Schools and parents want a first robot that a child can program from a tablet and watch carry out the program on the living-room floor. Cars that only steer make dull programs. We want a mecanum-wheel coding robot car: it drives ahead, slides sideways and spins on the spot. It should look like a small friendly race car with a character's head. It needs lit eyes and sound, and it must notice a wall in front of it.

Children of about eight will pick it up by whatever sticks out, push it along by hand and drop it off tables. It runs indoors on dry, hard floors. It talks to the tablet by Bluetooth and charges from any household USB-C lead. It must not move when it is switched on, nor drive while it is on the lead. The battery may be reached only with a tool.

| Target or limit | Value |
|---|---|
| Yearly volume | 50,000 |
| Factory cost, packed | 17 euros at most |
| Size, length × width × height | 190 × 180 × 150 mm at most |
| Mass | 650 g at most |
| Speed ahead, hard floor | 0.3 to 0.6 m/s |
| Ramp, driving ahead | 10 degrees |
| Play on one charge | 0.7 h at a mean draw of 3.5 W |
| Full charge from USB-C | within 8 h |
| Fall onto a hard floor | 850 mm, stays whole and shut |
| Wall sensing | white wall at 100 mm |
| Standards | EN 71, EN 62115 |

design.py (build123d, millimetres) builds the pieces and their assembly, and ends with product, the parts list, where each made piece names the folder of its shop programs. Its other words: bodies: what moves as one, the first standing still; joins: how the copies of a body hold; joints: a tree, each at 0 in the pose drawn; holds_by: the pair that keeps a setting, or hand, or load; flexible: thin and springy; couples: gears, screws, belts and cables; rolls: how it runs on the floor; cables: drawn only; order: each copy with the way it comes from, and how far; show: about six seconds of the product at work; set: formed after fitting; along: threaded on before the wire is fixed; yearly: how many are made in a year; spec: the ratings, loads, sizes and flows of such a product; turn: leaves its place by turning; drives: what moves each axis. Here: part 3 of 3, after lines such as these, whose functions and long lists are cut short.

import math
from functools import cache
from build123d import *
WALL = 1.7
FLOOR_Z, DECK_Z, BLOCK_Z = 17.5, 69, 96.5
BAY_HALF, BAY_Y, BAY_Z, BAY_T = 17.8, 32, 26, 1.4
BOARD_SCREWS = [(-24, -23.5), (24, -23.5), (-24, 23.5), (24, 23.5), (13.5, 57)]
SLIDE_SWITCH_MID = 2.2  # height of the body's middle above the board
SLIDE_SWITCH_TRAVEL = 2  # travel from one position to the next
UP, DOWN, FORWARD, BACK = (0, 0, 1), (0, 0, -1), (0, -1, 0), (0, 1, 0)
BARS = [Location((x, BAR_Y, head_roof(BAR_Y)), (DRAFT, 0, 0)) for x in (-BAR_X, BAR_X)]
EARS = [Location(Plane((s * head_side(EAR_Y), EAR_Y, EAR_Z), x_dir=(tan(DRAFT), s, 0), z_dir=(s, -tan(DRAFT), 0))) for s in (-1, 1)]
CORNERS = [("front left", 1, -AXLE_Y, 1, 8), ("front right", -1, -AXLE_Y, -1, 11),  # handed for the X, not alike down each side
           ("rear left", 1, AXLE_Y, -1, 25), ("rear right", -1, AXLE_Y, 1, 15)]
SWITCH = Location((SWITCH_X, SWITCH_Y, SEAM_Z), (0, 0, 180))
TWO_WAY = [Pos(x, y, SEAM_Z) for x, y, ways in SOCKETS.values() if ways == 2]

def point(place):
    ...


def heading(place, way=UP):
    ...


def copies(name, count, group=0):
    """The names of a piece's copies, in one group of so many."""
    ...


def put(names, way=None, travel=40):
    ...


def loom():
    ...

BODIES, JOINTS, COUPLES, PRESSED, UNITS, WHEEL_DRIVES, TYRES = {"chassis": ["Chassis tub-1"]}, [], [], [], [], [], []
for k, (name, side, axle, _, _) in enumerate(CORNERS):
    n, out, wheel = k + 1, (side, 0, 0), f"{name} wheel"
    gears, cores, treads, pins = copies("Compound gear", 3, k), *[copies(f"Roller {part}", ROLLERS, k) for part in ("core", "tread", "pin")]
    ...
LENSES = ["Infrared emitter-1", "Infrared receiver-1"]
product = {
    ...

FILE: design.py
    "joints": [*JOINTS, {"name": "power switch", "type": "slide", "on": "chassis", "moves": "switch", "at": point(SWITCH * Pos(0, 0, SLIDE_SWITCH_MID)), "axis": [-1, 0, 0], "range": [0, SLIDE_SWITCH_TRAVEL], "holds_by": ["Switch lever-1", "Power switch-1"]}],
    "couples": COUPLES,
    "drives": WHEEL_DRIVES,
    "rolls": {"along": list(FORWARD), "wheels": TYRES},  # it also runs sideways and spins on the spot, by the mix of its wheels' speeds
    # Rails: VBAT 3.7 V, 2.3 A at most (motors 1.68, 3V3 0.4, speaker 0.13, eyes 0.06), from the cell through a 3 A plug and a 2.6 A resettable fuse;
    #   the slide switch lets two MOSFETs pass it on as VSYS. 3V3, 0.4 A, from VSYS by a regulator.
    #   USB-C 5 V charges the cell at 0.2 A and holds VSYS off; a red lamp beside the socket burns until the cell is full.
    #   The thermistor acts on the cell's own protection board. The cell's plug has minus (black) on pole 1 and plus (red) on pole 2.
    # Motors (limited to 0.42 A each): two DRV8847 dual bridges on VSYS, a red and black pair to a 2-way plug each; shorted to brake.
    #   Bridges and amplifier sleep until the controller raises WAKE against its pull-down.
    # Speaker: PAM8302 on VSYS, 0.41 W at most, a pair. Eye board: VSYS, ground and a line for each eye, down the neck.
    # Infrared sensor board: 3V3 (45 mA pulses), ground, emitter and receiver lines. No encoders and no stop button: the switch cuts the drives.
    "cables": loom(),
    "order": [
        *UNITS,
        {"group": "main board", "steps": [put("Main board-1"), put(copies("Socket 2 way", len(TWO_WAY)) + copies("Socket 4 way", 2), UP), put(["Power switch-1", "Switch lever-1"], UP), put("Cell socket-1", DOWN)]},
        {"group": "door", "steps": [put("Battery door-1"), put("Cell pad-1", UP), put("Retaining washer-1", UP)]},
        {"group": "sensor", "steps": [put("Sensor board-1"), put(LENSES, FORWARD), put("Socket 4 way-3", BACK), put("Plug 4 way-3", BACK)]},
        {"group": "eyes", "steps": [put("Eye board-1"), put("Socket 4 way-4", BACK), put("Plug 4 way-4", BACK)]},
        {"group": "head", "steps": [
            put("Head shell-1"), put(copies("Head bar", 2), heading(BARS[0])), *[put(f"Ear-{k + 1}", heading(seat)) for k, seat in enumerate(EARS)],
            put("Face plate-1", BACK, 80), put("Eye lens-1", BACK, 80), put("Light baffle-1", BACK, 80), put(copies("Baffle screw", 2), BACK, 80),
            put("@eyes", BACK, 80), put(copies("Eye board screw", 2), BACK, 80),
            {"put": ["Neck-1"], "path": [[0, 0, 7], [0, 50, 0]]}, put("Head lid-1", BACK, 60), put(copies("Lid screw", 2), BACK, 60)]},
        {"group": "top", "steps": [
            put("Body shell-1"), put("Bonnet strip-1", DOWN), put("Spoiler-1", UP), put("Right winglet-1", (-1, 0, 0)), put("Left winglet-1", (1, 0, 0)),
            put(copies("Winglet screw", 2), DOWN), put("@head", UP), put(copies("Neck screw", 2), DOWN, 50)]},
        put("Chassis tub-1"), put("@sensor", UP), put("Grille panel-1", FORWARD), put("Grille rim-1", FORWARD), put(copies("Grille screw", 2), BACK, 150),
        put([f"Speaker {part}-1" for part in ("basket", "cone", "gasket", "terminals")], UP), put("@main board", UP), put(copies("Board screw", len(BOARD_SCREWS)), UP),
        *[put(f"@{corner[0]} drive", UP, 60) for corner in CORNERS], put(copies("Drive clamp", 2), UP), put(copies("Clamp screw", 4), UP),
        put(copies("Plug 2 way", len(TWO_WAY)) + copies("Plug 4 way", 2), UP),
        put("@top", UP, 60), put(copies("Shell screw", 4), DOWN),
        put("Cell plug-1", DOWN), put("Cell-1", DOWN),
        {"put": ["@door"], "turn": {"at": [0, -BAY_Y, FLOOR_Z + WALL], "axis": [1, 0, 0], "angle": -8}, "path": [[0, 4, -0.6], [0, 0, -20]]}, put("Door screw-1", DOWN),  # the screw already hangs in the door by its washer
        *[step for k, (name, side, *_) in enumerate(CORNERS) for step in (put(f"@{name} wheel", (side, 0, 0)), put(f"Wheel screw-{k + 1}", (side, 0, 0)))],
    ],
    "show": [
        {"move": {"power switch": SLIDE_SWITCH_TRAVEL}, "seconds": 0.4}, {"light": True, "seconds": 0.6},
        {"move": {"roll": 300}, "seconds": 2}, {"move": {"roll": 0}, "seconds": 2},
    ],
    "spec": {"grams": 550, "volts": 3.7, "watts": 3.5, "run_hours": 0.7, "use": "toy", "drop_mm": 850},
}
